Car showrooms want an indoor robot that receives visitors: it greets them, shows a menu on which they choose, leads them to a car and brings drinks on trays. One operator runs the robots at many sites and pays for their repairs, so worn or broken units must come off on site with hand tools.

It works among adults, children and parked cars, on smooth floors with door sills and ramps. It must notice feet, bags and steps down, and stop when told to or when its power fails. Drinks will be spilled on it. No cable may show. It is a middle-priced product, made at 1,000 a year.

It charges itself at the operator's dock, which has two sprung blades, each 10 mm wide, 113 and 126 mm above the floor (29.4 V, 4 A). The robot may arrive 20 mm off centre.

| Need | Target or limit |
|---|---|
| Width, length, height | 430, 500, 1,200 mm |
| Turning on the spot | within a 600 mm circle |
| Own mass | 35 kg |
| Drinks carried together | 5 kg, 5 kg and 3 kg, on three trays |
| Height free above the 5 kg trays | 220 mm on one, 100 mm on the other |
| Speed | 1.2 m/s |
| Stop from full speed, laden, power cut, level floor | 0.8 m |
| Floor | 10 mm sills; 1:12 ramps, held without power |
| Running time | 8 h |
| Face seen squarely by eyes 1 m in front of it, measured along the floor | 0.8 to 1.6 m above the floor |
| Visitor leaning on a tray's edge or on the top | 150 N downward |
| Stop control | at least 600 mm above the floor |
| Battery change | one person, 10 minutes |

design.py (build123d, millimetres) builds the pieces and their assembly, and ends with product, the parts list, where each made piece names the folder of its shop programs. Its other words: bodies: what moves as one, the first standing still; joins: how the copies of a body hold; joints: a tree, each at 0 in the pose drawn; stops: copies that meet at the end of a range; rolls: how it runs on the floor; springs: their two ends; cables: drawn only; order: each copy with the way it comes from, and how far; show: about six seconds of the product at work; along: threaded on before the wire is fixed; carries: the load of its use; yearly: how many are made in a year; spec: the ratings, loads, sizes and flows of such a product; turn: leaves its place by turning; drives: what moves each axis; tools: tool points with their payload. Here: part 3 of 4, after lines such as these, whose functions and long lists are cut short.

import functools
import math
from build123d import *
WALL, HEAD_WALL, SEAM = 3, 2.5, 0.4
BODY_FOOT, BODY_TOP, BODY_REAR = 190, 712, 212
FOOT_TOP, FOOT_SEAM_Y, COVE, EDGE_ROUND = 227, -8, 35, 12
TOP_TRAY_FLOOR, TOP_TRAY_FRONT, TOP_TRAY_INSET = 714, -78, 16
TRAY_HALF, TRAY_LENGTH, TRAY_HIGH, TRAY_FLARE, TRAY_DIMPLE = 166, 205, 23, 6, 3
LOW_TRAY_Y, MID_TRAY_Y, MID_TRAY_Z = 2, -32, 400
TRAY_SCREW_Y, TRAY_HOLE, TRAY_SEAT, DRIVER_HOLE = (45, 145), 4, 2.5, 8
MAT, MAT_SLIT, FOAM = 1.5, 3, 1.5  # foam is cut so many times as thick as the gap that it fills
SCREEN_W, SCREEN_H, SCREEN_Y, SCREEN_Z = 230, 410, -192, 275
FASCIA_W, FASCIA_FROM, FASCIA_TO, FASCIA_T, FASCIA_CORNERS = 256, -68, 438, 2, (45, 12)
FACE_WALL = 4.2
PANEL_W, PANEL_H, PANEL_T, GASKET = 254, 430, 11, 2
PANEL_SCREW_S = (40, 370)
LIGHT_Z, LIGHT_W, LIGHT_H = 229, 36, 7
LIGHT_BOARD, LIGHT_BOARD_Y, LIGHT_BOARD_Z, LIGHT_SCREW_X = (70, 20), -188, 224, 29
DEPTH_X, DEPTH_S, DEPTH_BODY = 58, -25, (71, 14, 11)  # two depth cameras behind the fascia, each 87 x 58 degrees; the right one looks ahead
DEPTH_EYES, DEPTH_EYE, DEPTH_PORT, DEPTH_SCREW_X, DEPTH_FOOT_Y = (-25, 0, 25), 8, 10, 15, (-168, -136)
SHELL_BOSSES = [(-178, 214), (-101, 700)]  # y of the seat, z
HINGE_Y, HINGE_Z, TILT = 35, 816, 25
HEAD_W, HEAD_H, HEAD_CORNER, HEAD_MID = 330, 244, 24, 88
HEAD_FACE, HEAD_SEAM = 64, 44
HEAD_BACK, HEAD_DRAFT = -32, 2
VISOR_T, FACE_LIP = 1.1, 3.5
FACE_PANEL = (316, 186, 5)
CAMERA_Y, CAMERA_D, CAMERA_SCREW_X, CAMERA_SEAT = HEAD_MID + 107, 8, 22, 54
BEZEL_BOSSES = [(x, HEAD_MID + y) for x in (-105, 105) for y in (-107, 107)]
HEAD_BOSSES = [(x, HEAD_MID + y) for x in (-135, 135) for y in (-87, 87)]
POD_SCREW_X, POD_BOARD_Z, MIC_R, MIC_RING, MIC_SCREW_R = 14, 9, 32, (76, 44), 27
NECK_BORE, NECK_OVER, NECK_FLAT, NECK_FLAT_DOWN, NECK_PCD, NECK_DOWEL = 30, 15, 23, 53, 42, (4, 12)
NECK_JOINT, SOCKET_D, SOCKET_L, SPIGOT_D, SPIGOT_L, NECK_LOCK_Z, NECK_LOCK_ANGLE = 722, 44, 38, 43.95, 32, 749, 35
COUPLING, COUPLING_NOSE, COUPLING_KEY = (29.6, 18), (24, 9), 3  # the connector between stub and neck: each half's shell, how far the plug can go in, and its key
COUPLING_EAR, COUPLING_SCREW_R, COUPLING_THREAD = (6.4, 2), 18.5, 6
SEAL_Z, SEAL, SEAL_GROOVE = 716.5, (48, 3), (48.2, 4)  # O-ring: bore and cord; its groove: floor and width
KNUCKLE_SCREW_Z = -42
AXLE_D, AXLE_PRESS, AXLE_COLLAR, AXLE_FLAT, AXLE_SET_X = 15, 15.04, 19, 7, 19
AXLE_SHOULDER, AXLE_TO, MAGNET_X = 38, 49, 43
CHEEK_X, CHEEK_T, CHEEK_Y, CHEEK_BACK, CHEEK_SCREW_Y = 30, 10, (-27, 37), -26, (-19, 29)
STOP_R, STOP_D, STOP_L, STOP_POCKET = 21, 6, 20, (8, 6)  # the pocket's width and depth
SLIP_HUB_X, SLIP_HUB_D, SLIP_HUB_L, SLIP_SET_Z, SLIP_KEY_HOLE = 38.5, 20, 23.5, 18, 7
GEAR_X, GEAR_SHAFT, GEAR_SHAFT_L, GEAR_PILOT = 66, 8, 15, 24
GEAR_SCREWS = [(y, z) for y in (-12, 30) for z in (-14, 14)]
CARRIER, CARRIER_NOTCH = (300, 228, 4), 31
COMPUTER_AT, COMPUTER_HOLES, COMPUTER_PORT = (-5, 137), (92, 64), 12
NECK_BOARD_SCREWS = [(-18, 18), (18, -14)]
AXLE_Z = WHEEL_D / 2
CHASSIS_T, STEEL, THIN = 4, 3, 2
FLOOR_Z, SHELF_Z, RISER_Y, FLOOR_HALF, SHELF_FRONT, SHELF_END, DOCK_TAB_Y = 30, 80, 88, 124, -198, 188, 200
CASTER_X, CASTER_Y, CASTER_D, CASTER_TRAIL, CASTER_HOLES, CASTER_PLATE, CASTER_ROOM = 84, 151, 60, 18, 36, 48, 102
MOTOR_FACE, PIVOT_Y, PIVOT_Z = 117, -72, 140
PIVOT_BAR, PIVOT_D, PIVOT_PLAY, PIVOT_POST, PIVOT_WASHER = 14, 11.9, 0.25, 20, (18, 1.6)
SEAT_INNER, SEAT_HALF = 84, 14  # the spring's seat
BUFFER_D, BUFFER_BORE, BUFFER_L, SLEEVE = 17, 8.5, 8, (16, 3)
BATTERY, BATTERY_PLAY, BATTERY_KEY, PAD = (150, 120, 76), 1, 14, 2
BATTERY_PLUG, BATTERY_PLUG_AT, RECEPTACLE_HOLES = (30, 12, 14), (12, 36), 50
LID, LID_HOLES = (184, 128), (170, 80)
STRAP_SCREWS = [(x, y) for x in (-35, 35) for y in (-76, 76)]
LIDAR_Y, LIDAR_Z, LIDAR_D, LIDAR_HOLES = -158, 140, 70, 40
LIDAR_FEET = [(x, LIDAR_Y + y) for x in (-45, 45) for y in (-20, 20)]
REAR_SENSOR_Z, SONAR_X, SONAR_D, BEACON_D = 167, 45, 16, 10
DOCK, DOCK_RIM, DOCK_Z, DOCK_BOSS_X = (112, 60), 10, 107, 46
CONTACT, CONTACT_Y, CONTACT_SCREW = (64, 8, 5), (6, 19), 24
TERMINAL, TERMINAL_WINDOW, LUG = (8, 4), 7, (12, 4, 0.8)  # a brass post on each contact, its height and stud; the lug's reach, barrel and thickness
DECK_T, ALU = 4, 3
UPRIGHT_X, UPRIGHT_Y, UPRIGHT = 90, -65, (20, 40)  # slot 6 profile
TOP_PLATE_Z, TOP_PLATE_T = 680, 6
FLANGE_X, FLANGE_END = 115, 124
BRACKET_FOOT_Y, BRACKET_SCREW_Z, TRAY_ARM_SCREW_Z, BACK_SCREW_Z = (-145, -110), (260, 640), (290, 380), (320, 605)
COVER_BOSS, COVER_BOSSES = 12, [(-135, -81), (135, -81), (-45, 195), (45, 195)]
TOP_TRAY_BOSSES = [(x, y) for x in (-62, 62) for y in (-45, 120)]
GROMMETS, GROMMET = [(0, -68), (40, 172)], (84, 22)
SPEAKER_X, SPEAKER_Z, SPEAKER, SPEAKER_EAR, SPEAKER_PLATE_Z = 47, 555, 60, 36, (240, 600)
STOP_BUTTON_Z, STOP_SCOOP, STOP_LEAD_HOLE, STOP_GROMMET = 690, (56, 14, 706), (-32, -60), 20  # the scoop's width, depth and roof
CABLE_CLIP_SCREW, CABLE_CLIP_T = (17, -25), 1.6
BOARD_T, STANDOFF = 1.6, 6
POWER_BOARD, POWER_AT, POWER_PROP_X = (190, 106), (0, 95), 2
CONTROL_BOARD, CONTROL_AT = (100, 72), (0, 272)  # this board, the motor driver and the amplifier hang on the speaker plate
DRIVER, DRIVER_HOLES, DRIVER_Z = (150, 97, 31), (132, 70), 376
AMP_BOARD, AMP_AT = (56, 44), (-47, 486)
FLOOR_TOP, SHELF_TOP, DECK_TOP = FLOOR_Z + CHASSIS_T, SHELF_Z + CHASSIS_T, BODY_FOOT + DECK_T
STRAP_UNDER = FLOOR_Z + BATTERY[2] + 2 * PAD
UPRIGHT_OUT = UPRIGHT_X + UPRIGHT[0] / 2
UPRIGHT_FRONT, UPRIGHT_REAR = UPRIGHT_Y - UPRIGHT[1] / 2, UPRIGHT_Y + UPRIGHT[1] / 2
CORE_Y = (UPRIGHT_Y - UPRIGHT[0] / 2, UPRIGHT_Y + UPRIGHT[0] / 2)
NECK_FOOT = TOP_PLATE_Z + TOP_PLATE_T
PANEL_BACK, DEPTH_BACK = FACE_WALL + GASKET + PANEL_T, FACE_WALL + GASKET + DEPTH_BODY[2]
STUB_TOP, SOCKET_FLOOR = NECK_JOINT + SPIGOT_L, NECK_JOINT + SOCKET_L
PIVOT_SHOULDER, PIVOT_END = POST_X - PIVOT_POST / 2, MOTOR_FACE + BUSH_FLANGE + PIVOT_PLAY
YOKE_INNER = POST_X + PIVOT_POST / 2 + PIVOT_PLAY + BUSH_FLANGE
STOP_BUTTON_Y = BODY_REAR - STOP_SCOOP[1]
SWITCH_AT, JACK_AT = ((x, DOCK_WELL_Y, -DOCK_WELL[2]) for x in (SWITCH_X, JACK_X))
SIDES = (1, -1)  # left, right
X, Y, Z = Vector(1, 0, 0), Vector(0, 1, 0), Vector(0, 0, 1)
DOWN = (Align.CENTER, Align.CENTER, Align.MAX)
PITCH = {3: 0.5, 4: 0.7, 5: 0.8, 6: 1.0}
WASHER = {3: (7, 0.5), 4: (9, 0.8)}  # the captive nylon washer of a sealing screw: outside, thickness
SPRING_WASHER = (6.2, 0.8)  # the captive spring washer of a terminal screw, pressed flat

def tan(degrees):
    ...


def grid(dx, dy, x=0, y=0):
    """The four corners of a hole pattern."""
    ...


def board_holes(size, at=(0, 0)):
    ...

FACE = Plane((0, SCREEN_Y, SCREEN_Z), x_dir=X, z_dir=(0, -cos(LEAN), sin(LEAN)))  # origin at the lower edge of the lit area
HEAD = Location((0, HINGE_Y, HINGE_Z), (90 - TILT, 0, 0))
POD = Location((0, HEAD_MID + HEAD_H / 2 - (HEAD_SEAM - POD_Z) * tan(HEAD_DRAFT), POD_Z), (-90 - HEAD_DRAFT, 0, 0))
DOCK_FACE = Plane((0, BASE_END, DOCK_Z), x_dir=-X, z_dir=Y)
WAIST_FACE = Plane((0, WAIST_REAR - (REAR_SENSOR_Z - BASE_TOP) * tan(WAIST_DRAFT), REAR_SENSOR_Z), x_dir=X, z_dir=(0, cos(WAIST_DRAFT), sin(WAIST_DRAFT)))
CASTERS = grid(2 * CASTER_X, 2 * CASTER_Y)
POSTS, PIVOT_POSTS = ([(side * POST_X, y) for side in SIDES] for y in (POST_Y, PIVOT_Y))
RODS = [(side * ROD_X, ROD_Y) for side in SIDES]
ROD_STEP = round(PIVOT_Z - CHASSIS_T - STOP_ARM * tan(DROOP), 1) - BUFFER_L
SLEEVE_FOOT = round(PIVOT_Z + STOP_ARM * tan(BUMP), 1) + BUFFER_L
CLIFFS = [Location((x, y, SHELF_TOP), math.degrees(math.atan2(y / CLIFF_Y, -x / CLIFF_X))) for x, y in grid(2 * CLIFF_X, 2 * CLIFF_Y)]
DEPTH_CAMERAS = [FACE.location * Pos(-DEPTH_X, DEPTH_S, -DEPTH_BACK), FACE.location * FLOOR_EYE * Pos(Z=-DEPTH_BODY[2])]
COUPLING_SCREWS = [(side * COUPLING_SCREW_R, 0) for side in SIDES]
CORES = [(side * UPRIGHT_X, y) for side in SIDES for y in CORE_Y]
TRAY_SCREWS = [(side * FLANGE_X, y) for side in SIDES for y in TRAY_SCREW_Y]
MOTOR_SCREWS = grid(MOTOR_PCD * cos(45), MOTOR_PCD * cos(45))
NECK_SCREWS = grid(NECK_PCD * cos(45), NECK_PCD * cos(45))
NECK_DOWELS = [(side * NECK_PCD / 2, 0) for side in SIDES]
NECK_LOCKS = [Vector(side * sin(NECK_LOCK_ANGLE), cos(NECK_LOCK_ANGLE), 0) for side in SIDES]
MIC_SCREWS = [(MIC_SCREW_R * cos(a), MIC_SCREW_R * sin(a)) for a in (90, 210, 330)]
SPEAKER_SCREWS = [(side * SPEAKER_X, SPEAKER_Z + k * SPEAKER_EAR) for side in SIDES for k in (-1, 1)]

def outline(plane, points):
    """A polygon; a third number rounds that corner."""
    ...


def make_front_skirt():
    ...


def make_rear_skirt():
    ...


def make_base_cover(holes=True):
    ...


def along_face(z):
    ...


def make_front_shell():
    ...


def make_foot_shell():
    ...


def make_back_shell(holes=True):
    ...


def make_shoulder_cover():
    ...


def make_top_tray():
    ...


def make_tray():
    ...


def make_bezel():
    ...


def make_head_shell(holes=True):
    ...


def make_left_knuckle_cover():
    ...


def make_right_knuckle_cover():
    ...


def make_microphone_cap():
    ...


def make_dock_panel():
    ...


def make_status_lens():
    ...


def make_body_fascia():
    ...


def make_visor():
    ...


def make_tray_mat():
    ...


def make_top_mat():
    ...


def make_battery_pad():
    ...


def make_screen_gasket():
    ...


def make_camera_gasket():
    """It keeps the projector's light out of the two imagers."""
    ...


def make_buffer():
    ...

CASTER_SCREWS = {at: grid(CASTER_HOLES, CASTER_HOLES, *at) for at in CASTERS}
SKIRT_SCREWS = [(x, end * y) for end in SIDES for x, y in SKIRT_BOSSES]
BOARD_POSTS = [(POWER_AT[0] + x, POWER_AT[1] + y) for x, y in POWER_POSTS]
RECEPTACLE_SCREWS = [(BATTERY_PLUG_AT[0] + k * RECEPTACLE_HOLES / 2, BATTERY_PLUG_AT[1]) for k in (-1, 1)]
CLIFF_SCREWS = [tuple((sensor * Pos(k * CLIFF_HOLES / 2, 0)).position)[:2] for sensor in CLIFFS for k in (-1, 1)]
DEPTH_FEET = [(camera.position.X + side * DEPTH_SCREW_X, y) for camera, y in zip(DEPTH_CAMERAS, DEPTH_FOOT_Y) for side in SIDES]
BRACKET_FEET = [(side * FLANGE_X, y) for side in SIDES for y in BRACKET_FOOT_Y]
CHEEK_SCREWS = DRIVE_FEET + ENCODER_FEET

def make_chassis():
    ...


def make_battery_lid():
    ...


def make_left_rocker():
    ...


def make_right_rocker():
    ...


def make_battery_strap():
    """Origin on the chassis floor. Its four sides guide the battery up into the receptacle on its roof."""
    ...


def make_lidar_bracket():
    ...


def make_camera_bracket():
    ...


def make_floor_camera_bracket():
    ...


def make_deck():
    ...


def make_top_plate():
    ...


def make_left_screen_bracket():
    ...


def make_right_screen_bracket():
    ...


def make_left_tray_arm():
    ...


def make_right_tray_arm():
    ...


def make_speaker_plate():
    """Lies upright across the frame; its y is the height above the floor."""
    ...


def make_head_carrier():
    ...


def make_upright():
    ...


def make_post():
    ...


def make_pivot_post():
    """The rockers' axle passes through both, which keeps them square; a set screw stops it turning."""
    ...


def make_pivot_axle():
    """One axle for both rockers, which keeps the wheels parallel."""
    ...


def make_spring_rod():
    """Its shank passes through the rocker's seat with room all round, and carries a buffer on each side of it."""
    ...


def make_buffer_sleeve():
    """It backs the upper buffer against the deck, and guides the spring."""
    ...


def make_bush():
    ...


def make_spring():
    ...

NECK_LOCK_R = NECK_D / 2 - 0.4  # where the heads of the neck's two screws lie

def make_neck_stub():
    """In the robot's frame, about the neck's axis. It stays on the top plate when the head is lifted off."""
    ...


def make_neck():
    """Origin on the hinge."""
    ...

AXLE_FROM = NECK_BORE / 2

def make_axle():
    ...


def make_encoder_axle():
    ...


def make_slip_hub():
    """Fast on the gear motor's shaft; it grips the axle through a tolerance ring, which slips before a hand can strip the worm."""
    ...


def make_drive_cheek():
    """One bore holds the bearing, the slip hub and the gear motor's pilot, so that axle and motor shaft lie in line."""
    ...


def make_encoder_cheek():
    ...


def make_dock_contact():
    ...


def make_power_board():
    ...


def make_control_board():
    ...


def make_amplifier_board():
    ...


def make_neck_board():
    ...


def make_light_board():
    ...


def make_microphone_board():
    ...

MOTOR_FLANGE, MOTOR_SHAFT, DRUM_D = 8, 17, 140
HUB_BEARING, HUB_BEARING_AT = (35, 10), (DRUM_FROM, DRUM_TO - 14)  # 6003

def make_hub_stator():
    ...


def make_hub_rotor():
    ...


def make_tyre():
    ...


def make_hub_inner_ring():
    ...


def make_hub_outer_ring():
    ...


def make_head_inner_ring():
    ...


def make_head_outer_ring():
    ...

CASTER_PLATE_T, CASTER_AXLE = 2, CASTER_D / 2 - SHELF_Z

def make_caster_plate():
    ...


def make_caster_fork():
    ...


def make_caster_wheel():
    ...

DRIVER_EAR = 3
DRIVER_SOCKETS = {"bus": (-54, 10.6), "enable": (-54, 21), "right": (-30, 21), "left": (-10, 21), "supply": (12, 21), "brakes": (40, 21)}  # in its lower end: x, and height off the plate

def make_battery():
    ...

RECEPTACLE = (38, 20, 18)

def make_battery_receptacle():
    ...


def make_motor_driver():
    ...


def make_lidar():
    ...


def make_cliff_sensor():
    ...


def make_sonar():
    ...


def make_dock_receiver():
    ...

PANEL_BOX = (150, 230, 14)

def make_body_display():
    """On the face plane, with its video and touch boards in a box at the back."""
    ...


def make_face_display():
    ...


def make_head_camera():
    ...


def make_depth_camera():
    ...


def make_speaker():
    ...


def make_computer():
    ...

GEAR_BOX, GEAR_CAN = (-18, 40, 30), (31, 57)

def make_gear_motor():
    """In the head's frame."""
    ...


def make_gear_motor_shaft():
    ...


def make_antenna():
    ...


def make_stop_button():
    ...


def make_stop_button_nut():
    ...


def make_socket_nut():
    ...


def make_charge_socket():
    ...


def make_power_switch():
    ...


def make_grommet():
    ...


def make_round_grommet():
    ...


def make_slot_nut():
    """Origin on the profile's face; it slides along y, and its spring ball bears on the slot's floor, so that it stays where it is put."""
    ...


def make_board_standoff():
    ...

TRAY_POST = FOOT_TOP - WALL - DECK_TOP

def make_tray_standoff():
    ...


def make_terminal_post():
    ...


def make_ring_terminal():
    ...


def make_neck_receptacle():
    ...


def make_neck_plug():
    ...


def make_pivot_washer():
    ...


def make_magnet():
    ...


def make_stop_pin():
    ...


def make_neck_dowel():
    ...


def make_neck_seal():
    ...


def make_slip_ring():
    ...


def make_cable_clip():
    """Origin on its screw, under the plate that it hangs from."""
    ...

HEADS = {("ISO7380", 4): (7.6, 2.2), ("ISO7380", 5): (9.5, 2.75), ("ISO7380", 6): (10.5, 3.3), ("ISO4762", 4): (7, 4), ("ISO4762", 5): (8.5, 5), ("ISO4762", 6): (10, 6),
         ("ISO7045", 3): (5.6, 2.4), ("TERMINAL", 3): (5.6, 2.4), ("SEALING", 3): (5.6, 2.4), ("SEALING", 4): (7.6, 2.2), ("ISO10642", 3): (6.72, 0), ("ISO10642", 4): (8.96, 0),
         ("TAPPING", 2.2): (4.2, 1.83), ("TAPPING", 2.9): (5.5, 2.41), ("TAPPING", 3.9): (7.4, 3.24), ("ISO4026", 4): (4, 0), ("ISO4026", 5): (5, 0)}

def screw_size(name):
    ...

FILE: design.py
def make_screw(name):
    standard, d, long = screw_size(name)
    wide, high = HEADS[standard, d]
    tip = [(0, -long), (0.1 * d, -long), (d / 2, 0.8 * d - long)] if standard == "TAPPING" else [(0, -long), (0.38 * d, -long), (d / 2, 0.12 * d - long)]
    crown = [(wide / 2, 0.9 * high), (0.45 * wide, high)] if standard == "ISO4762" else [(wide / 2, 0.3 * high), (0.4 * wide, 0.7 * high), (0.28 * wide, high)]
    head = [(d / 2, (d - wide) / 2), (wide / 2, 0)] if standard == "ISO10642" else [(d / 2, 0), (wide / 2, 0)] + crown if high else [(d / 2, 0)]
    with BuildPart() as part:
        revolve(outline(Plane.XZ, tip + head + [(0, high)]), Axis.Z)
        if standard == "SEALING":
            Cylinder(WASHER[d][0] / 2, WASHER[d][1], align=DOWN)
        if standard == "TERMINAL":
            Cylinder(SPRING_WASHER[0] / 2, SPRING_WASHER[1], align=DOWN)
        with BuildSketch(Plane.XY.offset(high)):
            if standard in ("TAPPING", "ISO7045", "TERMINAL"):
                Rectangle(0.9 * d, 0.2 * d)
                Rectangle(0.2 * d, 0.9 * d)
            else:
                RegularPolygon(d * (0.4 if standard == "ISO4762" else 0.25 if standard == "ISO4026" else 0.3), 6, major_radius=False)
        extrude(amount=-0.55 * (high or d), mode=Mode.SUBTRACT)
    return part.part


# ---- Places
def seat(at, out, frame=Location(), x_dir=None):
    """The place of a piece whose z points out of the work."""
    return frame * Plane(at, x_dir=x_dir, z_dir=out).location


def on_plate(spots, z, out=Z, frame=Location()):
    return [seat((x, y, z), out, frame) for x, y, *_ in spots]


BUSHES = [seat((side * x, PIVOT_Y, PIVOT_Z), side * way * X) for side in SIDES for x, way in ((YOKE_INNER, -1), (MOTOR_FACE, 1))]
PIVOT_ENDS = [seat((side * PIVOT_END, PIVOT_Y, PIVOT_Z), side * X) for side in SIDES]
HUBS = [seat((side * MOTOR_FACE, 0, AXLE_Z), side * X, x_dir=Y) for side in SIDES]
SWIVELS = [Location((x, y, SHELF_Z)) for x, y in CASTERS]
TRAYS = [Location((0, LOW_TRAY_Y, FOOT_TOP)), Location((0, MID_TRAY_Y, MID_TRAY_Z))]
HINGE = Location((0, HINGE_Y, HINGE_Z))
POWER = Location((*POWER_AT, DECK_TOP + STANDOFF))
CONTROL, AMP = (seat((x, UPRIGHT_FRONT + STANDOFF, z), Y, x_dir=-X) for x, z in (CONTROL_AT, AMP_AT))
DRIVER_PLACE = seat((0, UPRIGHT_FRONT, DRIVER_Z), Y, x_dir=-X)
RECEPTACLE_PLACE = Location((*BATTERY_PLUG_AT, STRAP_UNDER + ALU))
LIGHT = seat((0, LIGHT_BOARD_Y + BOARD_T, LIGHT_BOARD_Z), -Y, x_dir=X)
ENCODER_X = CHEEK_X + CHEEK_T
ENCODER = seat((-ENCODER_X - STANDOFF - BOARD_T, 0, 0), X, HEAD, Y)
COMPUTER = seat((*COMPUTER_AT, HEAD_SEAM - STANDOFF), -Z, HEAD, X)
MIC_BOARD = seat((0, 0, POD_BOARD_Z), -Z, HEAD * POD, X)
DOCK_PLACE = DOCK_FACE.location
TERMINALS = [seat((0, y, 0), -Z, DOCK_PLACE, -X) for y in CONTACT_Y]
COUPLINGS = [Location((0, HINGE_Y, STUB_TOP)), seat((0, HINGE_Y, SOCKET_FLOOR), -Z, x_dir=Y)]
HEAD_BEARINGS = [seat((side * CHEEK_X, 0, 0), side * X, HINGE) for side in SIDES]
SLIP_HUB = seat((SLIP_HUB_X, 0, 0), X, HEAD, -Z)
ANTENNAS = [(side * 45, COMPUTER_AT[1] + 44) for side in SIDES]

# Slot nuts: what they hold, and where they lie on the uprights' faces
SLOT_NUTS = {
    "screen bracket": [seat((side * UPRIGHT_OUT, CORE_Y[0], z), side * X, x_dir=Y) for side in SIDES for z in BRACKET_SCREW_Z],
    "tray arm": [seat((side * UPRIGHT_OUT, CORE_Y[1], z), side * X, x_dir=Y) for side in SIDES for z in TRAY_ARM_SCREW_Z],
    "speaker plate": [seat((side * UPRIGHT_X, UPRIGHT_FRONT, z), -Y, x_dir=X) for side in SIDES for z in SPEAKER_PLATE_Z],
    "back shell": [seat((side * UPRIGHT_X, UPRIGHT_REAR, z), Y, x_dir=X) for side in SIDES for z in BACK_SCREW_Z]}
STANDOFFS = {
    "power board": on_plate(BOARD_POSTS, DECK_TOP),
    "control board": on_plate(board_holes(CONTROL_BOARD), -STANDOFF, frame=CONTROL),
    "amplifier": on_plate(board_holes(AMP_BOARD), -STANDOFF, frame=AMP),
    "computer": on_plate(grid(*COMPUTER_HOLES), -STANDOFF, frame=COMPUTER),
    "neck board": on_plate(NECK_BOARD_SCREWS, BOARD_T + STANDOFF, -Z, ENCODER)}


def raised(places, z):
    return [place * Pos(Z=z) for place in places]


# Screws: for each size, the jobs that it does and where its heads bear. Machine and set screws, but for those on terminals, carry a nylon locking patch, which their names leave out
SCREWS = {
    "ISO4762 M6x10": {f"motor {k}": on_plate(MOTOR_SCREWS, -CHASSIS_T, -Z, hub) for k, hub in enumerate(HUBS)},
    "ISO7380 M6x16": {"post feet": on_plate(POSTS + PIVOT_POSTS, FLOOR_Z, -Z), "post tops": on_plate(POSTS + PIVOT_POSTS, DECK_TOP),
                      "pivot": raised(PIVOT_ENDS, PIVOT_WASHER[1])},
    "ISO4762 M5x16": {"upright feet": on_plate(CORES, BODY_FOOT, -Z), "upright tops": on_plate(CORES, NECK_FOOT),
                      "neck stub": on_plate(NECK_SCREWS, TOP_PLATE_Z - HINGE_Z, -Z, HINGE)},
    "ISO7380 M5x12": {"rod feet": on_plate(RODS, FLOOR_Z, -Z), "rod tops": on_plate(RODS, DECK_TOP)},
    "ISO4762 M4x40": {"gear motor": [seat((GEAR_X + GEAR_BOX[2], y, z), X, HEAD) for y, z in GEAR_SCREWS]},
    "ISO7380 M4x12": {"cheeks": on_plate(CHEEK_SCREWS, HEAD_SEAM + CARRIER[2], frame=HEAD)},

    "ISO7380 M4x8": {"strap": on_plate(STRAP_SCREWS, FLOOR_TOP + ALU), "lid": on_plate(grid(*LID_HOLES), FLOOR_Z - STEEL, -Z),
                     "skirts": on_plate(SKIRT_SCREWS, SHELF_Z - WALL, -Z), "bracket feet": on_plate(BRACKET_FEET, DECK_TOP + ALU),
                     **{job: raised(places, ALU) for job, places in SLOT_NUTS.items()},
                     "display": on_plate([(side * FLANGE_X, s) for side in SIDES for s in PANEL_SCREW_S], -PANEL_BACK - ALU, -Z, FACE.location),
                     "head shell": on_plate(HEAD_BOSSES, HEAD_SEAM - HEAD_WALL, -Z, HEAD)},
    "ISO7380 M4x6": {**{f"caster {k}": on_plate(CASTER_SCREWS[at], SHELF_Z - CASTER_PLATE_T, -Z) for k, at in enumerate(CASTERS, 1)},
                     "lidar bracket": on_plate(LIDAR_FEET, SHELF_TOP + THIN),
                     "camera bracket": on_plate(DEPTH_FEET, DECK_TOP + THIN), "cable clip": on_plate([CABLE_CLIP_SCREW], TOP_PLATE_Z - CABLE_CLIP_T, -Z)},
    "ISO7045 M3x6": {**{job: raised(places, STANDOFF + BOARD_T) for job, places in STANDOFFS.items()},
                     "lidar": on_plate(grid(LIDAR_HOLES, LIDAR_HOLES, 0, LIDAR_Y), LIDAR_Z - THIN, -Z), "speakers": [seat((x, UPRIGHT_FRONT + 3, z), Y) for x, z in SPEAKER_SCREWS],
                     "driver": on_plate(grid(*DRIVER_HOLES), DRIVER_EAR, frame=DRIVER_PLACE), "receptacle": on_plate(RECEPTACLE_SCREWS, STRAP_UNDER + ALU + 3),
                     "cliff sensors": on_plate(CLIFF_SCREWS, SHELF_TOP + 2),
                     **{f"depth camera {k}": on_plate([(side * DEPTH_SCREW_X, 0) for side in SIDES], -THIN, -Z, camera) for k, camera in enumerate(DEPTH_CAMERAS, 1)},
                     **{job: on_plate(COUPLING_SCREWS, COUPLING_EAR[1], frame=half) for job, half in zip(("neck receptacle", "neck plug"), COUPLINGS)},
                     "contacts": on_plate([(side * CONTACT_SCREW, y) for side in SIDES for y in CONTACT_Y], -HEAD_WALL, -Z, DOCK_PLACE)},
    "TERMINAL M3x6": {"terminals": raised(TERMINALS, TERMINAL[0] + LUG[2] + SPRING_WASHER[1])},
    "ISO10642 M4x10": {"neck": [seat(way * NECK_LOCK_R + Z * (NECK_LOCK_Z - HINGE_Z), way, HINGE) for way in NECK_LOCKS]},
    "ISO10642 M3x8": {"knuckle": [seat((side * (NECK_FLAT + HEAD_WALL), 0, KNUCKLE_SCREW_Z), side * X, HINGE) for side in SIDES]},
    "SEALING M4x10": {"top tray": on_plate(TOP_TRAY_BOSSES, NECK_FOOT + WALL + WASHER[4][1])},
    "SEALING M3x12": {"low tray": on_plate(TRAY_SCREWS, TRAY_SEAT + WASHER[3][1], frame=TRAYS[0])},
    "SEALING M3x6": {"middle tray": on_plate(TRAY_SCREWS, TRAY_SEAT + WASHER[3][1], frame=TRAYS[1])},
    "ISO4026 M4x8": {"axle": on_plate([(AXLE_SET_X, 0)], AXLE_FLAT + 8, frame=HINGE), "pivot posts": [seat((x, y + PIVOT_D / 2 + 8, PIVOT_Z), Y) for x, y in PIVOT_POSTS]},
    "ISO4026 M5x6": {"drive": [seat((GEAR_SHAFT / 2 - 1 + 6, 0, SLIP_SET_Z), X, SLIP_HUB)]},
    "TAPPING 3.9x13": {"base cover": on_plate(COVER_BOSSES, DECK_TOP), "front shell": [seat((side * FLANGE_X, y + ALU, z), Y) for side in SIDES for y, z in SHELL_BOSSES],
                       "dock panel": [seat((side * DOCK_BOSS_X, DOCK_TAB_Y - CHASSIS_T, DOCK_Z), -Y) for side in SIDES]},
    "TAPPING 2.9x13": {"bezel": on_plate(BEZEL_BOSSES, HEAD_SEAM, -Z, HEAD)},
    "TAPPING 2.9x9.5": {"pod": on_plate([(side * POD_SCREW_X, 0) for side in SIDES], -HEAD_WALL, -Z, HEAD * POD)},
    "TAPPING 2.2x6.5": {"light board": on_plate([(side * LIGHT_SCREW_X, 0) for side in SIDES], 0, -Z, LIGHT), "microphones": on_plate(MIC_SCREWS, POD_BOARD_Z - BOARD_T, -Z, HEAD * POD),
                        "camera": on_plate([(side * CAMERA_SCREW_X, CAMERA_Y) for side in SIDES], CAMERA_SEAT - BOARD_T, -Z, HEAD)}}
HARDWARE = {"Slot nut": SLOT_NUTS, "Board standoff": STANDOFFS}


def screw_name(size):
    kinds = {"ISO4026": "Set screw ", "ISO10642": "Countersunk screw ", "SEALING": "Sealing screw ", "TAPPING": "Tapping screw ", "TERMINAL": "Terminal screw "}
    return kinds.get(size.split()[0], "Screw ") + size.split()[1]


SCREW_SETS = {screw_name(size): jobs for size, jobs in SCREWS.items()}


def everywhere(jobs, piece):
    return [place * piece for places in jobs.values() for place in places]


def screws(size):
    return everywhere(SCREWS[size], make_screw(size))


def each(places, piece):
    return [place * piece for place in places]


# Sockets on the boards' edges, as (x, y) on the board
POWER_SOCKETS = {"stop": (-78, -53), "neck": (-65, -53), "enable": (-54, -53), "amplifier": (-43, -53), "screen": (-24, -53), "head": (-11, -53), "driver": (22, -53),
                 "battery": (44, -53), "control": (72, -53), "brakes": (95, 6), "jack": (16, 53), "contacts": (36, 53), "switch": (62, 53)}
CONTROL_SOCKETS = {"light": (-27, -36), "rear": (-11, -36), "cliff": (8, -36), "lidar": (24, -36), "supply": (-50, -10), "link": (-50, 16), "bus": (50, -4)}
AMP_SOCKETS = {"supply": (12, -22), "audio": (-28, 0), "right": (10, 22), "left": (-10, 22)}
NECK_SOCKETS = {"supply": (60, -14), "motor": (60, -5), "computer": (60, 11)}
LIGHT_SOCKET, MIC_SOCKET = (14, -5), (0, 23.5)

if __name__ == "__main__":
    assembly = Compound(children=[
        Location() * make_chassis(),  # Chassis-1
        *each(SWIVELS, make_caster_plate()),  # Caster plate
        *each(SWIVELS, make_caster_fork()),  # Caster fork
        *each(SWIVELS, make_caster_wheel()),  # Caster wheel
        Location() * make_left_rocker(),  # Left rocker-1
        Location() * make_right_rocker(),  # Right rocker-1
        *each(BUSHES, make_bush()),  # Bush
        seat((-PIVOT_END, PIVOT_Y, PIVOT_Z), X) * make_pivot_axle(),  # Pivot axle-1
        *each([Pos(x, y, FLOOR_TOP) for x, y in PIVOT_POSTS], make_pivot_post()),  # Pivot post
        *each(PIVOT_ENDS, make_pivot_washer()),  # Pivot washer
        *each(HUBS, make_hub_stator()),  # Hub stator
        *each(HUBS, make_hub_rotor()),  # Hub rotor
        *each(HUBS, make_tyre()),  # Tyre
        *each([hub * Pos(Z=z) for hub in HUBS for z in HUB_BEARING_AT], make_hub_inner_ring()),  # Hub inner ring
        *each([hub * Pos(Z=z) for hub in HUBS for z in HUB_BEARING_AT], make_hub_outer_ring()),  # Hub outer ring
        *each([Pos(x, y, FLOOR_TOP) for x, y in RODS], make_spring_rod()),  # Spring rod
        *each([Pos(x, y, z) for z in (ROD_STEP, SLEEVE_FOOT - BUFFER_L) for x, y in RODS], make_buffer()),  # Buffer
        *each([Pos(x, y, SLEEVE_FOOT) for x, y in RODS], make_buffer_sleeve()),  # Buffer sleeve
        *each([Pos(x, y, PIVOT_Z) for x, y in RODS], make_spring()),  # Spring
        *each([Pos(x, y, FLOOR_TOP) for x, y in POSTS], make_post()),  # Post
        *each([Pos(Z=FLOOR_Z + PAD - FOAM * PAD), Pos(Z=STRAP_UNDER - PAD)], make_battery_pad()),  # Battery pad
        Pos(Z=FLOOR_Z + PAD) * make_battery(),  # Battery-1
        Pos(Z=FLOOR_Z - STEEL) * make_battery_lid(),  # Battery lid-1
        Pos(Z=FLOOR_TOP) * make_battery_strap(),  # Battery strap-1
        RECEPTACLE_PLACE * make_battery_receptacle(),  # Battery receptacle-1
        *each(CLIFFS, make_cliff_sensor()),  # Cliff sensor
        Pos(0, LIDAR_Y, SHELF_TOP) * make_lidar_bracket(),  # Lidar bracket-1
        Pos(0, LIDAR_Y, LIDAR_Z) * make_lidar(),  # Lidar-1
        DOCK_PLACE * make_dock_panel(),  # Dock panel-1
        *each([DOCK_PLACE * Pos(0, y) for y in CONTACT_Y], make_dock_contact()),  # Dock contact
        *each(TERMINALS, make_terminal_post()),  # Terminal post
        *each(raised(TERMINALS, TERMINAL[0]), make_ring_terminal()),  # Ring terminal
        DOCK_PLACE * Pos(SWITCH_AT) * make_power_switch(),  # Power switch-1
        DOCK_PLACE * Pos(JACK_AT) * make_charge_socket(),  # Charge socket-1
        DOCK_PLACE * Pos(JACK_AT) * Pos(Z=-HEAD_WALL - 4) * make_socket_nut(),  # Socket nut-1
        Location() * make_front_skirt(),  # Front skirt-1
        Location() * make_rear_skirt(),  # Rear skirt-1
        Location() * make_base_cover(),  # Base cover-1
        *each([WAIST_FACE.location * Pos(side * SONAR_X) for side in SIDES], make_sonar()),  # Sonar
        WAIST_FACE.location * make_dock_receiver(),  # Dock receiver-1
        Pos(Z=BODY_FOOT) * make_deck(),  # Deck-1
        *each([Pos(x, y, BODY_FOOT) for x, y in GROMMETS], make_grommet()),  # Grommet
        POWER * make_power_board(),  # Power board-1
        *each([Pos(side * UPRIGHT_X, UPRIGHT_Y, DECK_TOP) for side in SIDES], make_upright()),  # Upright
        Location() * make_left_screen_bracket(),  # Left screen bracket-1
        Location() * make_right_screen_bracket(),  # Right screen bracket-1
        TRAYS[1] * make_left_tray_arm(),  # Left tray arm-1
        TRAYS[1] * make_right_tray_arm(),  # Right tray arm-1
        seat((0, UPRIGHT_FRONT, 0), -Y, x_dir=X) * make_speaker_plate(),  # Speaker plate-1
        *each([seat((side * SPEAKER_X, UPRIGHT_FRONT, SPEAKER_Z), Y, x_dir=X) for side in SIDES], make_speaker()),  # Speaker
        AMP * make_amplifier_board(),  # Amplifier board-1
        DRIVER_PLACE * make_motor_driver(),  # Motor driver-1
        CONTROL * make_control_board(),  # Control board-1
        FACE.location * make_body_display(),  # Body display-1
        FACE.location * Pos(0, SCREEN_H / 2, -FACE_WALL - GASKET) * make_screen_gasket(),  # Screen gasket-1
        FACE.location * Pos(Z=-FASCIA_T) * make_body_fascia(),  # Body fascia-1
        Location() * make_front_shell(),  # Front shell-1
        FACE.location * Pos(0, along_face(LIGHT_Z), -FACE_WALL) * make_status_lens(),  # Status lens-1
        LIGHT * make_light_board(),  # Light board-1
        Location() * make_camera_bracket(),  # Camera bracket-1
        Location() * make_floor_camera_bracket(),  # Floor camera bracket-1
        *each(DEPTH_CAMERAS, make_depth_camera()),  # Depth camera
        *each(raised(DEPTH_CAMERAS, DEPTH_BODY[2]), make_camera_gasket()),  # Camera gasket
        Location() * make_foot_shell(),  # Foot shell-1
        Location() * make_back_shell(),  # Back shell-1
        seat((0, STOP_BUTTON_Y, STOP_BUTTON_Z), Y) * make_stop_button(),  # Stop button-1
        seat((0, STOP_BUTTON_Y - WALL, STOP_BUTTON_Z), -Y, x_dir=X) * make_stop_button_nut(),  # Stop button nut-1
        *each([Pos(x, LOW_TRAY_Y + y, DECK_TOP) for x, y in TRAY_SCREWS], make_tray_standoff()),  # Tray standoff
        *each(TRAYS, make_tray()),  # Tray
        *each([tray * Pos(Z=TRAY_DIMPLE + WALL) for tray in TRAYS], make_tray_mat()),  # Tray mat
        Pos(Z=TOP_PLATE_Z) * make_top_plate(),  # Top plate-1
        Pos(*STOP_LEAD_HOLE, TOP_PLATE_Z) * make_round_grommet(),  # Round grommet-1
        Pos(*CABLE_CLIP_SCREW, TOP_PLATE_Z) * make_cable_clip(),  # Cable clip-1
        Location() * make_shoulder_cover(),  # Shoulder cover-1
        Location() * make_top_tray(),  # Top tray-1
        Pos(Z=TOP_TRAY_FLOOR) * make_top_mat(),  # Top mat-1
        Pos(Y=HINGE_Y) * make_neck_stub(),  # Neck stub-1
        *each([Pos(x, HINGE_Y + y, TOP_PLATE_Z) for x, y in NECK_DOWELS], make_neck_dowel()),  # Neck dowel
        Pos(0, HINGE_Y, SEAL_Z) * make_neck_seal(),  # Neck seal-1
        COUPLINGS[0] * make_neck_receptacle(),  # Neck receptacle-1
        COUPLINGS[1] * make_neck_plug(),  # Neck plug-1
        HINGE * make_neck(),  # Neck-1
        HINGE * make_axle(),  # Head axle-1
        HINGE * Rot(Z=180) * make_encoder_axle(),  # Encoder axle-1
        seat((-MAGNET_X, 0, 0), X, HINGE) * make_magnet(),  # Encoder magnet-1
        *each([seat((side * AXLE_FROM, 0, -STOP_R), side * X, HINGE) for side in SIDES], make_stop_pin()),  # Stop pin
        HINGE * make_left_knuckle_cover(),  # Left knuckle cover-1
        HINGE * make_right_knuckle_cover(),  # Right knuckle cover-1
        SLIP_HUB * make_slip_hub(),  # Slip hub-1
        SLIP_HUB * make_slip_ring(),  # Tolerance ring-1
        *each(HEAD_BEARINGS, make_head_inner_ring()),  # Head inner ring
        *each(HEAD_BEARINGS, make_head_outer_ring()),  # Head outer ring
        seat((CHEEK_X, 0, 0), -X, HEAD, Z) * make_drive_cheek(),  # Drive cheek-1
        seat((-CHEEK_X, 0, 0), X, HEAD, Z) * make_encoder_cheek(),  # Encoder cheek-1
        ENCODER * make_neck_board(),  # Neck board-1
        HEAD * make_gear_motor(),  # Gear motor-1
        HEAD * make_gear_motor_shaft(),  # Gear motor shaft-1
        HEAD * Pos(Z=HEAD_SEAM) * make_head_carrier(),  # Head carrier-1
        COMPUTER * make_computer(),  # Computer-1
        HEAD * make_bezel(),  # Bezel-1
        HEAD * Pos(0, HEAD_MID, HEAD_FACE - VISOR_T) * make_visor(),  # Visor-1
        HEAD * Pos(0, HEAD_MID, HEAD_FACE - VISOR_T) * make_face_display(),  # Face display-1
        HEAD * Pos(0, CAMERA_Y, CAMERA_SEAT) * make_head_camera(),  # Head camera-1
        HEAD * make_head_shell(),  # Head shell-1
        *each([HEAD * Pos(x, y, HEAD_BACK + HEAD_WALL) for x, y in ANTENNAS], make_antenna()),  # Antenna
        HEAD * POD * make_microphone_cap(),  # Microphone cap-1
        MIC_BOARD * make_microphone_board(),  # Microphone board-1
        *everywhere(SLOT_NUTS, make_slot_nut()),  # Slot nut
        *everywhere(STANDOFFS, make_board_standoff()),  # Board standoff
        *screws("ISO4762 M6x10"),  # Screw M6x10
        *screws("ISO7380 M6x16"),  # Screw M6x16
        *screws("ISO4762 M5x16"),  # Screw M5x16
        *screws("ISO7380 M5x12"),  # Screw M5x12
        *screws("ISO4762 M4x40"),  # Screw M4x40
        *screws("ISO7380 M4x12"),  # Screw M4x12
        *screws("ISO7380 M4x8"),  # Screw M4x8
        *screws("ISO7380 M4x6"),  # Screw M4x6
        *screws("ISO7045 M3x6"),  # Screw M3x6
        *screws("TERMINAL M3x6"),  # Terminal screw M3x6
        *screws("ISO10642 M4x10"),  # Countersunk screw M4x10
        *screws("ISO10642 M3x8"),  # Countersunk screw M3x8
        *screws("SEALING M4x10"),  # Sealing screw M4x10
        *screws("SEALING M3x12"),  # Sealing screw M3x12
        *screws("SEALING M3x6"),  # Sealing screw M3x6
        *screws("ISO4026 M4x8"),  # Set screw M4x8
        *screws("ISO4026 M5x6"),  # Set screw M5x6
        *screws("TAPPING 3.9x13"),  # Tapping screw 3.9x13
        *screws("TAPPING 2.9x13"),  # Tapping screw 2.9x13
        *screws("TAPPING 2.9x9.5"),  # Tapping screw 2.9x9.5
        *screws("TAPPING 2.2x6.5"),  # Tapping screw 2.2x6.5
    ])


# ---- The product
def copies(piece, *numbers):
    return [f"{piece}-{n}" for n in numbers]


def job_copies(job, sets=SCREW_SETS):
    """The names and places of the screws, nuts or standoffs that do one job."""
    for piece, jobs in sets.items():
        listed = [(name, place) for name, places in jobs.items() for place in places]
        if job in jobs:
            return [(f"{piece}-{n}", place) for n, (name, place) in enumerate(listed, 1) if name == job]


def named(*jobs, sets=SCREW_SETS):
    return [name for job in jobs for name, _ in job_copies(job, sets)]


def put(names, way=None, travel=40):
    return {"put": [names] if isinstance(names, str) else names, **({"from": list(way), "travel": travel} if way else {})}


def drive_in(*jobs, sets=SCREW_SETS, travel=25):
    """Steps that bring each job's screws in along their axes."""
    ways = {}
    for job in jobs:
        for name, place in job_copies(job, sets):
            ways.setdefault((job, *(round(v, 5) + 0.0 for v in Plane(place).z_dir)), []).append(name)
    return [put(names, key[1:], travel) for key, names in ways.items()]


def into_bay(names):
    """In from the rear, then down."""
    return {"put": names, "path": [[0, 0, 40], [0, 260, 0]]}


def group(name, steps, way, travel):
    return [{"group": name, "steps": steps}, put("@" + name, way, travel)]


def made(folder, material, finish, **more):
    return {"folder": folder, "material": material, "finish": finish, **more}


def bought(name, finish, grams, material="steel", **more):
    return {"bought": name, "finish": finish, "grams": grams, "material": material, **more}


def threads(spots, z0, z1, m, pitch=None, male=False):
    return [{"male": male, "d": m, "pitch": pitch or PITCH[m], "from": [x, y, z0], "to": [x, y, z1]} for x, y in spots]


def point(frame, *at):
    return (frame * Pos(*at)).position


def plug(frame, at):
    """Where a lead ends in a socket on a board."""
    return point(frame, *at, BOARD_T + 3)


def run(body, d, corners):
    """Points and directions along straight runs, with bends of a little over three diameters."""
    corners = [Vector(c) for c in corners]
    ways = [(b - a).normalized() for a, b in zip(corners, corners[1:])]
    out = [(corners[0], ways[0])]
    for at, before, after in zip(corners[1:], ways, ways[1:]):
        reach = 3.15 * d * tan(before.get_angle(after) / 2)
        out += [(at - before * reach, before), (at + after * reach, after)]
    out.append((corners[-1], ways[-1]))
    return [[body, list(at), list(way)] for k, (at, way) in enumerate(out) if k == 0 or (at - out[k - 1][0]).length > 0.5]


def lead(d, colour, *corners, body="chassis"):
    return {"d": d, "finish": f"{colour} rubber", "through": run(body, d, corners)}


def head_lead(d, colour, *corners):
    return lead(d, colour, *(point(HEAD, *c) for c in corners), body="head")


def base_lead(d, colour, start, *corners):
    """From a socket at the front of a deck board; corners without a height lie level with it."""
    return lead(d, colour, start, *((*c, start.Z)[:3] for c in corners))


def climb(socket, x, top=AMP_AT[1] - 30):
    """From the power board along the deck, and up the back of the column behind the motor driver."""
    start = TO_POWER[socket] + Y * 8  # inside its plug
    return [start, *([(start.X, 10, LEVEL)] if x != start.X else []), (x, REAR_WAY, LEVEL), (x, REAR_WAY, top)]


def trunk(d, colour, corners, x, row, in_head):
    """Two leads. The body's runs through the clip under the top plate to the receptacle in the stub; the head's goes on from the plug in the neck."""
    level, y, last = TOP_PLATE_Z - TRUNK_ROWS[row][0], HINGE_Y + TRUNK_ROWS[row][1], Vector(corners[-1])
    lower = lead(d, colour, *corners, *([(x, last.Y, level)] if last.Z < level else []), (x, y, level), (x, y, STUB_TOP - COUPLING[1]))
    upper = lead(d, colour, (x, y, SOCKET_FLOOR + COUPLING[1]), (x, y, HINGE_Z - 10))
    upper["through"] += head_lead(d, colour, *in_head)["through"]
    return lower, upper


def to_computer(d, colour, corners, x, row, port):
    """A trunk cable; it bends close to the hinge, and its bow in the head takes up the rest."""
    (back, on), socket_x = TRUNK_ROWS[row][2:], COMPUTER_AT[0] + COMPUTER_PORT * port
    return trunk(d, colour, corners, x, row, [(x, 34, back), (x, on - 28, back + (on - 62) * tan(24)), (socket_x, on, COMPUTER_SOCKET_Z), (socket_x, COMPUTER_AT[1] - 36, COMPUTER_SOCKET_Z)])


def service_loop(x, y, out, socket_x):
    """From the head shell out to the side and back to the computer's top edge, so that the lead is plugged in while the shell lies open"""
    corners = (x, y, LOOP_BACK), (out, y, LOOP_BACK), (out, y, COMPUTER_SOCKET_Z), (socket_x, y, COMPUTER_SOCKET_Z), (socket_x, COMPUTER_AT[1] + 36, COMPUTER_SOCKET_Z)
    return [point(HEAD, *c) for c in corners]


def camera_lead(k, side, *more):
    """From the inner end of a depth camera's back, up in front of the speaker plate."""
    return [*(point(DEPTH_CAMERAS[k], -side * (DEPTH_SCREW_X + 13), 0, -z) for z in (0, 60)), (side * 5, FRONT_WAY, 420), *more]


def motor_lead(side, name):
    end, x = TO_DRIVER[name], side * (SEAT_INNER - 0.5)
    cable = lead(7, "black", (side * (MOTOR_FACE - 2.5), 0, AXLE_Z), (x, 0, AXLE_Z), (x, 0, 150), (end.X, end.Y, 150), end)
    for spot in cable["through"][:2]:
        spot[0] = f"{name} carrier"
    return cable


def sensor_lead(d, socket, shift, *corners):
    """From a sensor in the base up through the deck's front grommet to the control board."""
    end = TO_CONTROL[socket] + X * shift
    return lead(d, "grey", *corners, (end.X, end.Y, Vector(corners[-1]).Z), end)


def front_lead(d, socket, shift, *corners):
    """The same from ahead; it climbs in front of the rockers' axle."""
    end, y = TO_CONTROL[socket] + X * shift, PIVOT_Y - PIVOT_BAR / 2 - 5
    return lead(d, "grey", *corners, (end.X, y, Vector(corners[-1]).Z), (end.X, y, PIVOT_Z + 12), (end.X, end.Y, BODY_FOOT - 12), end)


def cliff_lead(sensor):
    """A front one runs along the shelf's rim, round the rocker and under the lidar; a rear one over the battery."""
    start, side = point(sensor, 9, 0, 6.5), math.copysign(1, sensor.position.X)
    if sensor.position.Y < 0:
        rim = point(sensor, 31, 0, 6.5)
        return front_lead(2.5, "cliff", 2.8 + 1.4 * side, start, rim, (side * 12, rim.Y, rim.Z))
    end, x = TO_CONTROL["cliff"] + X * (1.4 * side - 2.8), 1.5 * side - 18
    return lead(2.5, "grey", start, point(sensor, 19, 0, 6.5), (x, RISER_Y + 14, start.Z), (x, RISER_Y + 14, 158), (x, end.Y, 158), (x, end.Y, LEVEL), end - Z * 12, end)


def dock_lead(d, colour, start, out, socket, shift=0):
    end = TO_POWER[socket] + X * shift - Y * 8
    return lead(d, colour, start, start + out * 12, (end.X, GROMMETS[1][1], start.Z), (end.X, GROMMETS[1][1], end.Z), end)


HEAD_UP, HEAD_OUT = Plane(HEAD).y_dir, Plane(HEAD).z_dir
POD_UP = Plane(HEAD * POD).z_dir
COMPUTER_SOCKET_Z = HEAD_SEAM - STANDOFF - BOARD_T - 3
LOOP_BACK, ANTENNA_LOOP_X, MIC_LOOP_X, MIC_LOOP_Y = -10, 110, -55, 194  # the service loops lie above the fan
FRONT_WAY, REAR_WAY, SPEAKER_GAP = UPRIGHT_FRONT - 11, UPRIGHT_REAR - 1, SPEAKER_Z - 40
# The trunk's rows: how far under the top plate, where in the neck's bore, and the bow in the head
TRUNK_ROWS = {"top": (4.7, -10, 18.5, 72), "upper": (9, -5, 14, 78), "lower": (14, 1, 8.5, 86)}
TO_DRIVER = {name: point(DRIVER_PLACE, -x, -DRIVER[1] / 2 - 4, z) for name, (x, z) in DRIVER_SOCKETS.items()}
TO_POWER = {name: plug(POWER, at) for name, at in POWER_SOCKETS.items()}
TO_CONTROL = {name: plug(CONTROL, at) for name, at in CONTROL_SOCKETS.items()}
TO_AMP = {name: plug(AMP, at) for name, at in AMP_SOCKETS.items()}
NECK_SUPPLY = plug(HEAD.inverse() * ENCODER, NECK_SOCKETS["supply"]) - Y * 3  # its plug sits deeper than the others
LEVEL = TO_POWER["battery"].Z
RECEPTACLE_LEAD = point(RECEPTACLE_PLACE, 0, -RECEPTACLE[1] / 2, RECEPTACLE[2] / 2)
FACE_PANEL_BACK = HEAD_FACE - VISOR_T - FACE_PANEL[2]
NAMES, TWO_CORES = ("left", "right"), ((-1, "red"), (1, "black"))

ON_ROCKERS = {CASTERS.index((side * CASTER_X, -CASTER_Y)) + 1: name for side, name in zip(SIDES, NAMES)}  # the front casters by their numbers
HUB_MOTOR = "6.5 inch brushless hub motor 24 V 94 W with Hall sensors, encoder and a spring-applied 2.5 N m brake"
CASTER = "60 mm swivel plate caster, polyurethane"
GEAR_MOTOR = "worm gear motor 12 V 10 W, 290:1, self-locking, with a 24 mm pilot"
FACE_SCREEN = "14 inch LCD touch display with bonded cover glass, 12 V 5 W"
BLACK, GLOSS, CREAM, TAN = "#141414 plastic", "#0a0a0a plastic", "#ecd9b4 plastic", "#a8835a plastic"
COATED = "black paint"


def display_socket(x, s=PANEL_BOX[0]):
    return FACE.from_local_coords((x, s, -PANEL_BACK - PANEL_BOX[2] / 2))


def wheel_unit(k):
    return [f"Hub stator-{k}", f"Hub rotor-{k}", f"Tyre-{k}", *copies("Hub inner ring", 2 * k - 1, 2 * k), *copies("Hub outer ring", 2 * k - 1, 2 * k)]


def rocker_steps(k, side, name):
    """A rocker gets its bushes and its motor, and goes onto the axle behind its post."""
    steps = [put(f"{name.title()} rocker-1"), put(f"Bush-{2 * k - 1}", -side * X, 10), put(f"Bush-{2 * k}", side * X, 10), put(wheel_unit(k), side * X), *drive_in(f"motor {k - 1}")]
    return [put(f"Pivot post-{k}", side * X, 70), *group(f"{name} wheel", steps, side * X, 70), put(f"Pivot washer-{k}", side * X, 10)]


def camera_steps(k, bracket):
    out = Plane(DEPTH_CAMERAS[k - 1]).z_dir
    return group(f"depth camera {k}", [put(bracket), put(f"Depth camera-{k}", out), *drive_in(f"depth camera {k}"), put(f"Camera gasket-{k}", out, 10)], Z, 40)


def cheek_steps(k, side, cheek_name):
    return group(cheek_name.lower(), [put(f"{cheek_name}-1"), put([f"Head inner ring-{k}", f"Head outer ring-{k}"], -side * X, 15)], side * X, 40)


def board_steps(job, piece, way):
    return [*drive_in(job, sets=HARDWARE), put(piece, way), *drive_in(job)]


def bought_screw(size):
    standard, d, long = screw_size(size)
    if standard not in ("SEALING", "TERMINAL"):
        return {"bought": size}
    washer, t = ("nylon sealing", WASHER[d][1]) if standard == "SEALING" else ("spring", SPRING_WASHER[1])
    return bought(f"screw {size.split()[1]} with a captive {washer} washer", "stainless steel", 1, threads=threads([(0, 0)], -t, -long, d, male=True))


product = {
    "name": "Showroom reception and drinks robot",
    "yearly": 1000,
    "pieces": {
        "Front skirt": made("front_skirt", "ABS V0", BLACK),
        "Rear skirt": made("rear_skirt", "ABS V0", BLACK),
        "Base cover": made("base_cover", "ABS V0", BLACK),
        "Dock panel": made("dock_panel", "PC-ABS V0", BLACK),
        "Front shell": made("front_shell", "PC-ABS", GLOSS),
        "Foot shell": made("foot_shell", "ABS V0", CREAM),
        "Back shell": made("back_shell", "PC-ABS V0", GLOSS),
        "Shoulder cover": made("shoulder_cover", "PC-ABS", GLOSS),
        "Top tray": made("top_tray", "ABS", TAN),
        "Tray": made("tray", "ABS", CREAM),
        "Bezel": made("bezel", "PC-ABS", GLOSS),
        "Head shell": made("head_shell", "PC-ABS", GLOSS),
        "Microphone cap": made("microphone_cap", "PC-ABS", GLOSS),
        "Status lens": made("status_lens", "PC", "#2238ff plastic"),
        "Left knuckle cover": made("left_knuckle_cover", "PC-ABS", BLACK),
        "Right knuckle cover": made("right_knuckle_cover", "PC-ABS", BLACK),
        "Tray mat": made("tray_mat", "silicone", CREAM),
        "Top mat": made("top_mat", "silicone", TAN),
        "Battery pad": made("battery_pad", "foam", "dark grey rubber"),
        "Screen gasket": made("screen_gasket", "foam", "black rubber"),
        "Camera gasket": made("camera_gasket", "foam", "black rubber"),
        "Buffer": made("buffer", "rubber NR", "black rubber"),
        "Chassis": made("chassis", "mild steel S235", COATED),
        "Left rocker": made("left_rocker", "mild steel S235", "zinc steel"),
        "Right rocker": made("right_rocker", "mild steel S235", "zinc steel"),
        "Battery strap": made("battery_strap", "aluminium 5052-H32", "aluminium"),
        "Battery lid": made("battery_lid", "mild steel S235", COATED),
        "Lidar bracket": made("lidar_bracket", "steel DC01", "zinc steel"),
        "Camera bracket": made("camera_bracket", "steel DC01", "zinc steel"),
        "Floor camera bracket": made("floor_camera_bracket", "steel DC01", "zinc steel"),
        "Left tray arm": made("left_tray_arm", "mild steel S235", COATED),
        "Right tray arm": made("right_tray_arm", "mild steel S235", COATED),
        "Deck": made("deck", "aluminium 6061-T6", COATED),
        "Top plate": made("top_plate", "aluminium 6061-T6", "aluminium"),
        "Left screen bracket": made("left_screen_bracket", "aluminium 5052-H32", "aluminium"),
        "Right screen bracket": made("right_screen_bracket", "aluminium 5052-H32", "aluminium"),
        "Speaker plate": made("speaker_plate", "aluminium 5052-H32", "aluminium"),
        "Head carrier": made("head_carrier", "aluminium 6061-T6", "aluminium"),
        "Upright": made("upright", "aluminium 6063-T6", "aluminium"),
        "Post": made("post", "aluminium 6061-T6", "aluminium"),
        "Pivot post": made("pivot_post", "aluminium 6061-T6", "aluminium"),
        "Pivot axle": made("pivot_axle", "stainless steel 303", "stainless steel"),
        "Spring rod": made("spring_rod", "aluminium 6061-T6", "aluminium"),
        "Buffer sleeve": made("buffer_sleeve", "aluminium 6061-T6", "aluminium"),
        "Bush": made("bush", "phosphor bronze", "bronze"),
        "Spring": made("spring", "spring steel", "steel"),
        "Neck": made("neck", "aluminium 6061-T6", COATED),
        "Neck stub": made("neck_stub", "aluminium 6061-T6", COATED),
        "Head axle": made("axle", "stainless steel 303", "stainless steel"),
        "Encoder axle": made("encoder_axle", "stainless steel 303", "stainless steel"),
        "Slip hub": made("slip_hub", "stainless steel 303", "stainless steel"),
        "Drive cheek": made("drive_cheek", "aluminium 6061-T6", "aluminium"),
        "Encoder cheek": made("encoder_cheek", "aluminium 6061-T6", "aluminium"),
        "Dock contact": made("dock_contact", "brass C260", "nickel"),
        **{f"{name} board": made(f"{name.lower()}_board", "FR4", "green plastic") for name in ("Power", "Control", "Amplifier", "Neck", "Light", "Microphone")},
        "Hub stator": bought(HUB_MOTOR, "steel", 1260, threads=threads(MOTOR_SCREWS, 0, MOTOR_FLANGE, 6)),
        "Hub rotor": bought(HUB_MOTOR, "black paint", 740, "aluminium"),
        "Tyre": bought(HUB_MOTOR, "black rubber", 300, "rubber"),
        "Hub inner ring": bought(HUB_MOTOR, "steel", 14),
        "Hub outer ring": bought(HUB_MOTOR, "steel", 26),
        "Caster plate": bought(CASTER, "zinc steel", 70),
        "Caster fork": bought(CASTER, "zinc steel", 85),
        "Caster wheel": bought(CASTER, "dark grey plastic", 60, "TPU"),
        "Battery": bought("lithium battery pack 25.2 V 20 Ah, 7S6P, with protection board and thermistor", "blue plastic", 2900, "ABS"),
        "Battery receptacle": bought("floating blind-mate battery connector, 2 x 40 A", "black plastic", 30, "PA6"),
        "Motor driver": bought("dual hub motor servo driver 24 V, 2 x 15 A, CAN, with an enable input and two brake outputs", "dark grey paint", 430, "aluminium"),
        "Neck receptacle": bought("keyed blind-mate connector, shielded, 64 ways, 3 A: receptacle with a floating insert", "black plastic", 18, "PA6"),
        "Neck plug": bought("keyed blind-mate connector, shielded, 64 ways, 3 A: plug", "black plastic", 20, "PA6"),
        "Terminal post": bought("hexagon terminal post M3 x 8, male and female", "nickel", 2, "brass",
            threads=threads([(0, 0)], TERMINAL[0], 0.8, 3) + threads([(0, 0)], 0, -TERMINAL[1], 3, male=True)),
        "Ring terminal": bought("crimp ring terminal M3 for 1.5 mm2, tinned", "nickel", 1, "copper"),
        "Pivot washer": bought("large washer M6, ISO 7093, 18 x 1.6", "zinc steel", 3),
        "Cliff sensor": bought("time-of-flight floor sensor 5 V 0.1 W", "black plastic", 4, "PC"),
        "Sonar": bought("snap-in ultrasonic range sensor 5 V 0.1 W", "black plastic", 8, "ABS"),
        "Dock receiver": bought("snap-in infrared beacon sensor 5 V 0.01 W", "black plastic", 3, "PC"),
        "Lidar": bought("2D lidar sensor 5 V 2 W", "black plastic", 170, "PC", threads=threads(grid(LIDAR_HOLES, LIDAR_HOLES), 0, 6, 3)),
        "Body display": bought("18.5 inch open-frame LCD display with touch controller, 12 V 15 W", "#b6b6d4 plastic", 1600,
            threads=threads([(side * FLANGE_X, s) for side in SIDES for s in PANEL_SCREW_S], -PANEL_BACK, 7 - PANEL_BACK, 4)),
        "Body fascia": bought("toughened cover glass 256 x 506 x 2 with touch foil", "clear", 640, "glass"),
        "Face display": bought(FACE_SCREEN, "#4a4238 plastic", 350),
        "Visor": bought(FACE_SCREEN, "clear", 210, "glass"),
        "Head camera": bought("13 MP camera module 5 V 1 W", "black plastic", 5, "FR4"),
        "Depth camera": bought("stereo depth camera module, 87 x 58 degrees, USB, 5 V 1.5 W", "black plastic", 30, "aluminium", threads=threads([(side * DEPTH_SCREW_X, 0) for side in SIDES], 0, 6, 3)),
        "Speaker": bought("boxed loudspeaker 8 ohm 5 W", "black plastic", 110, "ABS"),
        "Computer": bought("eight-core single-board computer 12 V 12 W with heat sink and fan", "dark green plastic", 160, "FR4"),
        "Antenna": bought("adhesive flexible antenna, Wi-Fi and 4G", "black plastic", 2, "PET"),
        "Gear motor": bought(GEAR_MOTOR, "zinc steel", 340),
        "Gear motor shaft": bought(GEAR_MOTOR, "steel", 20),
        "Tolerance ring": bought("tolerance ring AN 10 x 10, torque limiter for 4 N m", "steel", 1),
        "Head inner ring": {"bought": "BEARING 6902"},
        "Head outer ring": {"bought": "BEARING 6902"},
        "Stop button": bought("16 mm latching emergency stop switch, two NC contacts, 30 V 3 A", "red plastic", 22, "PA6", threads=threads([(0, 0)], 0, -14, 16, 1, True)),
        "Stop button nut": bought("panel nut M16 x 1", "nickel", 3, "brass", threads=threads([(0, 0)], 0, 3, 16, 1)),
        "Power switch": {"bought": "SWITCH rocker"},
        "Charge socket": {"bought": "JACK 5.5x2.1"},
        "Socket nut": {"bought": "ISO4035 M8x1"},
        "Grommet": bought("oval rubber grommet 84 x 22", "black rubber", 6, "rubber"),
        "Round grommet": bought("rubber grommet for a 20 mm hole", "black rubber", 2, "rubber"),
        "Cable clip": bought("rubber-lined P-clip 16 mm", "black rubber", 7),
        "Slot nut": bought("slot nut M4 with spring ball, for slot 6", "zinc steel", 3, threads=threads([(0, 0)], -0.4, -5.1, 4)),
        "Board standoff": bought("hexagon standoff M3 x 6, male and female", "brass", 1, "brass", threads=threads([(0, 0)], STANDOFF, 0.8, 3) + threads([(0, 0)], 0, -6, 3, male=True)),
        "Tray standoff": bought("hexagon standoff M3 x 30, male and female", "brass", 6, "brass",
            threads=threads([(0, 0)], TRAY_POST, TRAY_POST - 10, 3) + threads([(0, 0)], 0, -6, 3, male=True)),
        "Encoder magnet": {"bought": "MAGNET 6x3"},  # magnetised across its diameter, which the name leaves out
        "Stop pin": bought(f"hardened parallel pin, ISO 8734, {STOP_D} x {STOP_L}", "steel", 4),
        "Neck dowel": {"bought": f"ISO2338 {NECK_DOWEL[0]}x{NECK_DOWEL[1]}"},
        "Neck seal": {"bought": f"ORING {SEAL[0]}x{SEAL[1]}"},
        **{screw_name(size): bought_screw(size) for size in SCREWS}},
    "bodies": {
        "chassis": ["Chassis-1"],
        **{f"{name} carrier": [f"{name.title()} rocker-1", f"Hub stator-{k}", f"Caster plate-{caster}", *copies("Bush", 2 * k - 1, 2 * k), *copies("Hub inner ring", 2 * k - 1, 2 * k),
            *named(f"motor {k - 1}", f"caster {caster}")] for k, (caster, name) in enumerate(ON_ROCKERS.items(), 1)},
        **{f"{name} wheel": [f"Hub rotor-{k}", f"Tyre-{k}", *copies("Hub outer ring", 2 * k - 1, 2 * k)] for k, name in enumerate(NAMES, 1)},
        **{f"caster {part} {k}": [f"Caster {part}-{k}"] for k in range(1, 5) for part in ("fork", "wheel")},
        "head": [*(f"{piece}-1" for piece in ("Head carrier", "Drive cheek", "Encoder cheek", "Neck board", "Gear motor", "Computer", "Bezel", "Visor", "Face display",
                                              "Head camera", "Head shell", "Microphone cap", "Microphone board")),
                 *copies("Head outer ring", 1, 2), *copies("Antenna", 1, 2), *named("computer", "neck board", sets=HARDWARE),
                 *named("cheeks", "gear motor", "head shell", "computer", "neck board", "bezel", "pod", "microphones", "camera")]},
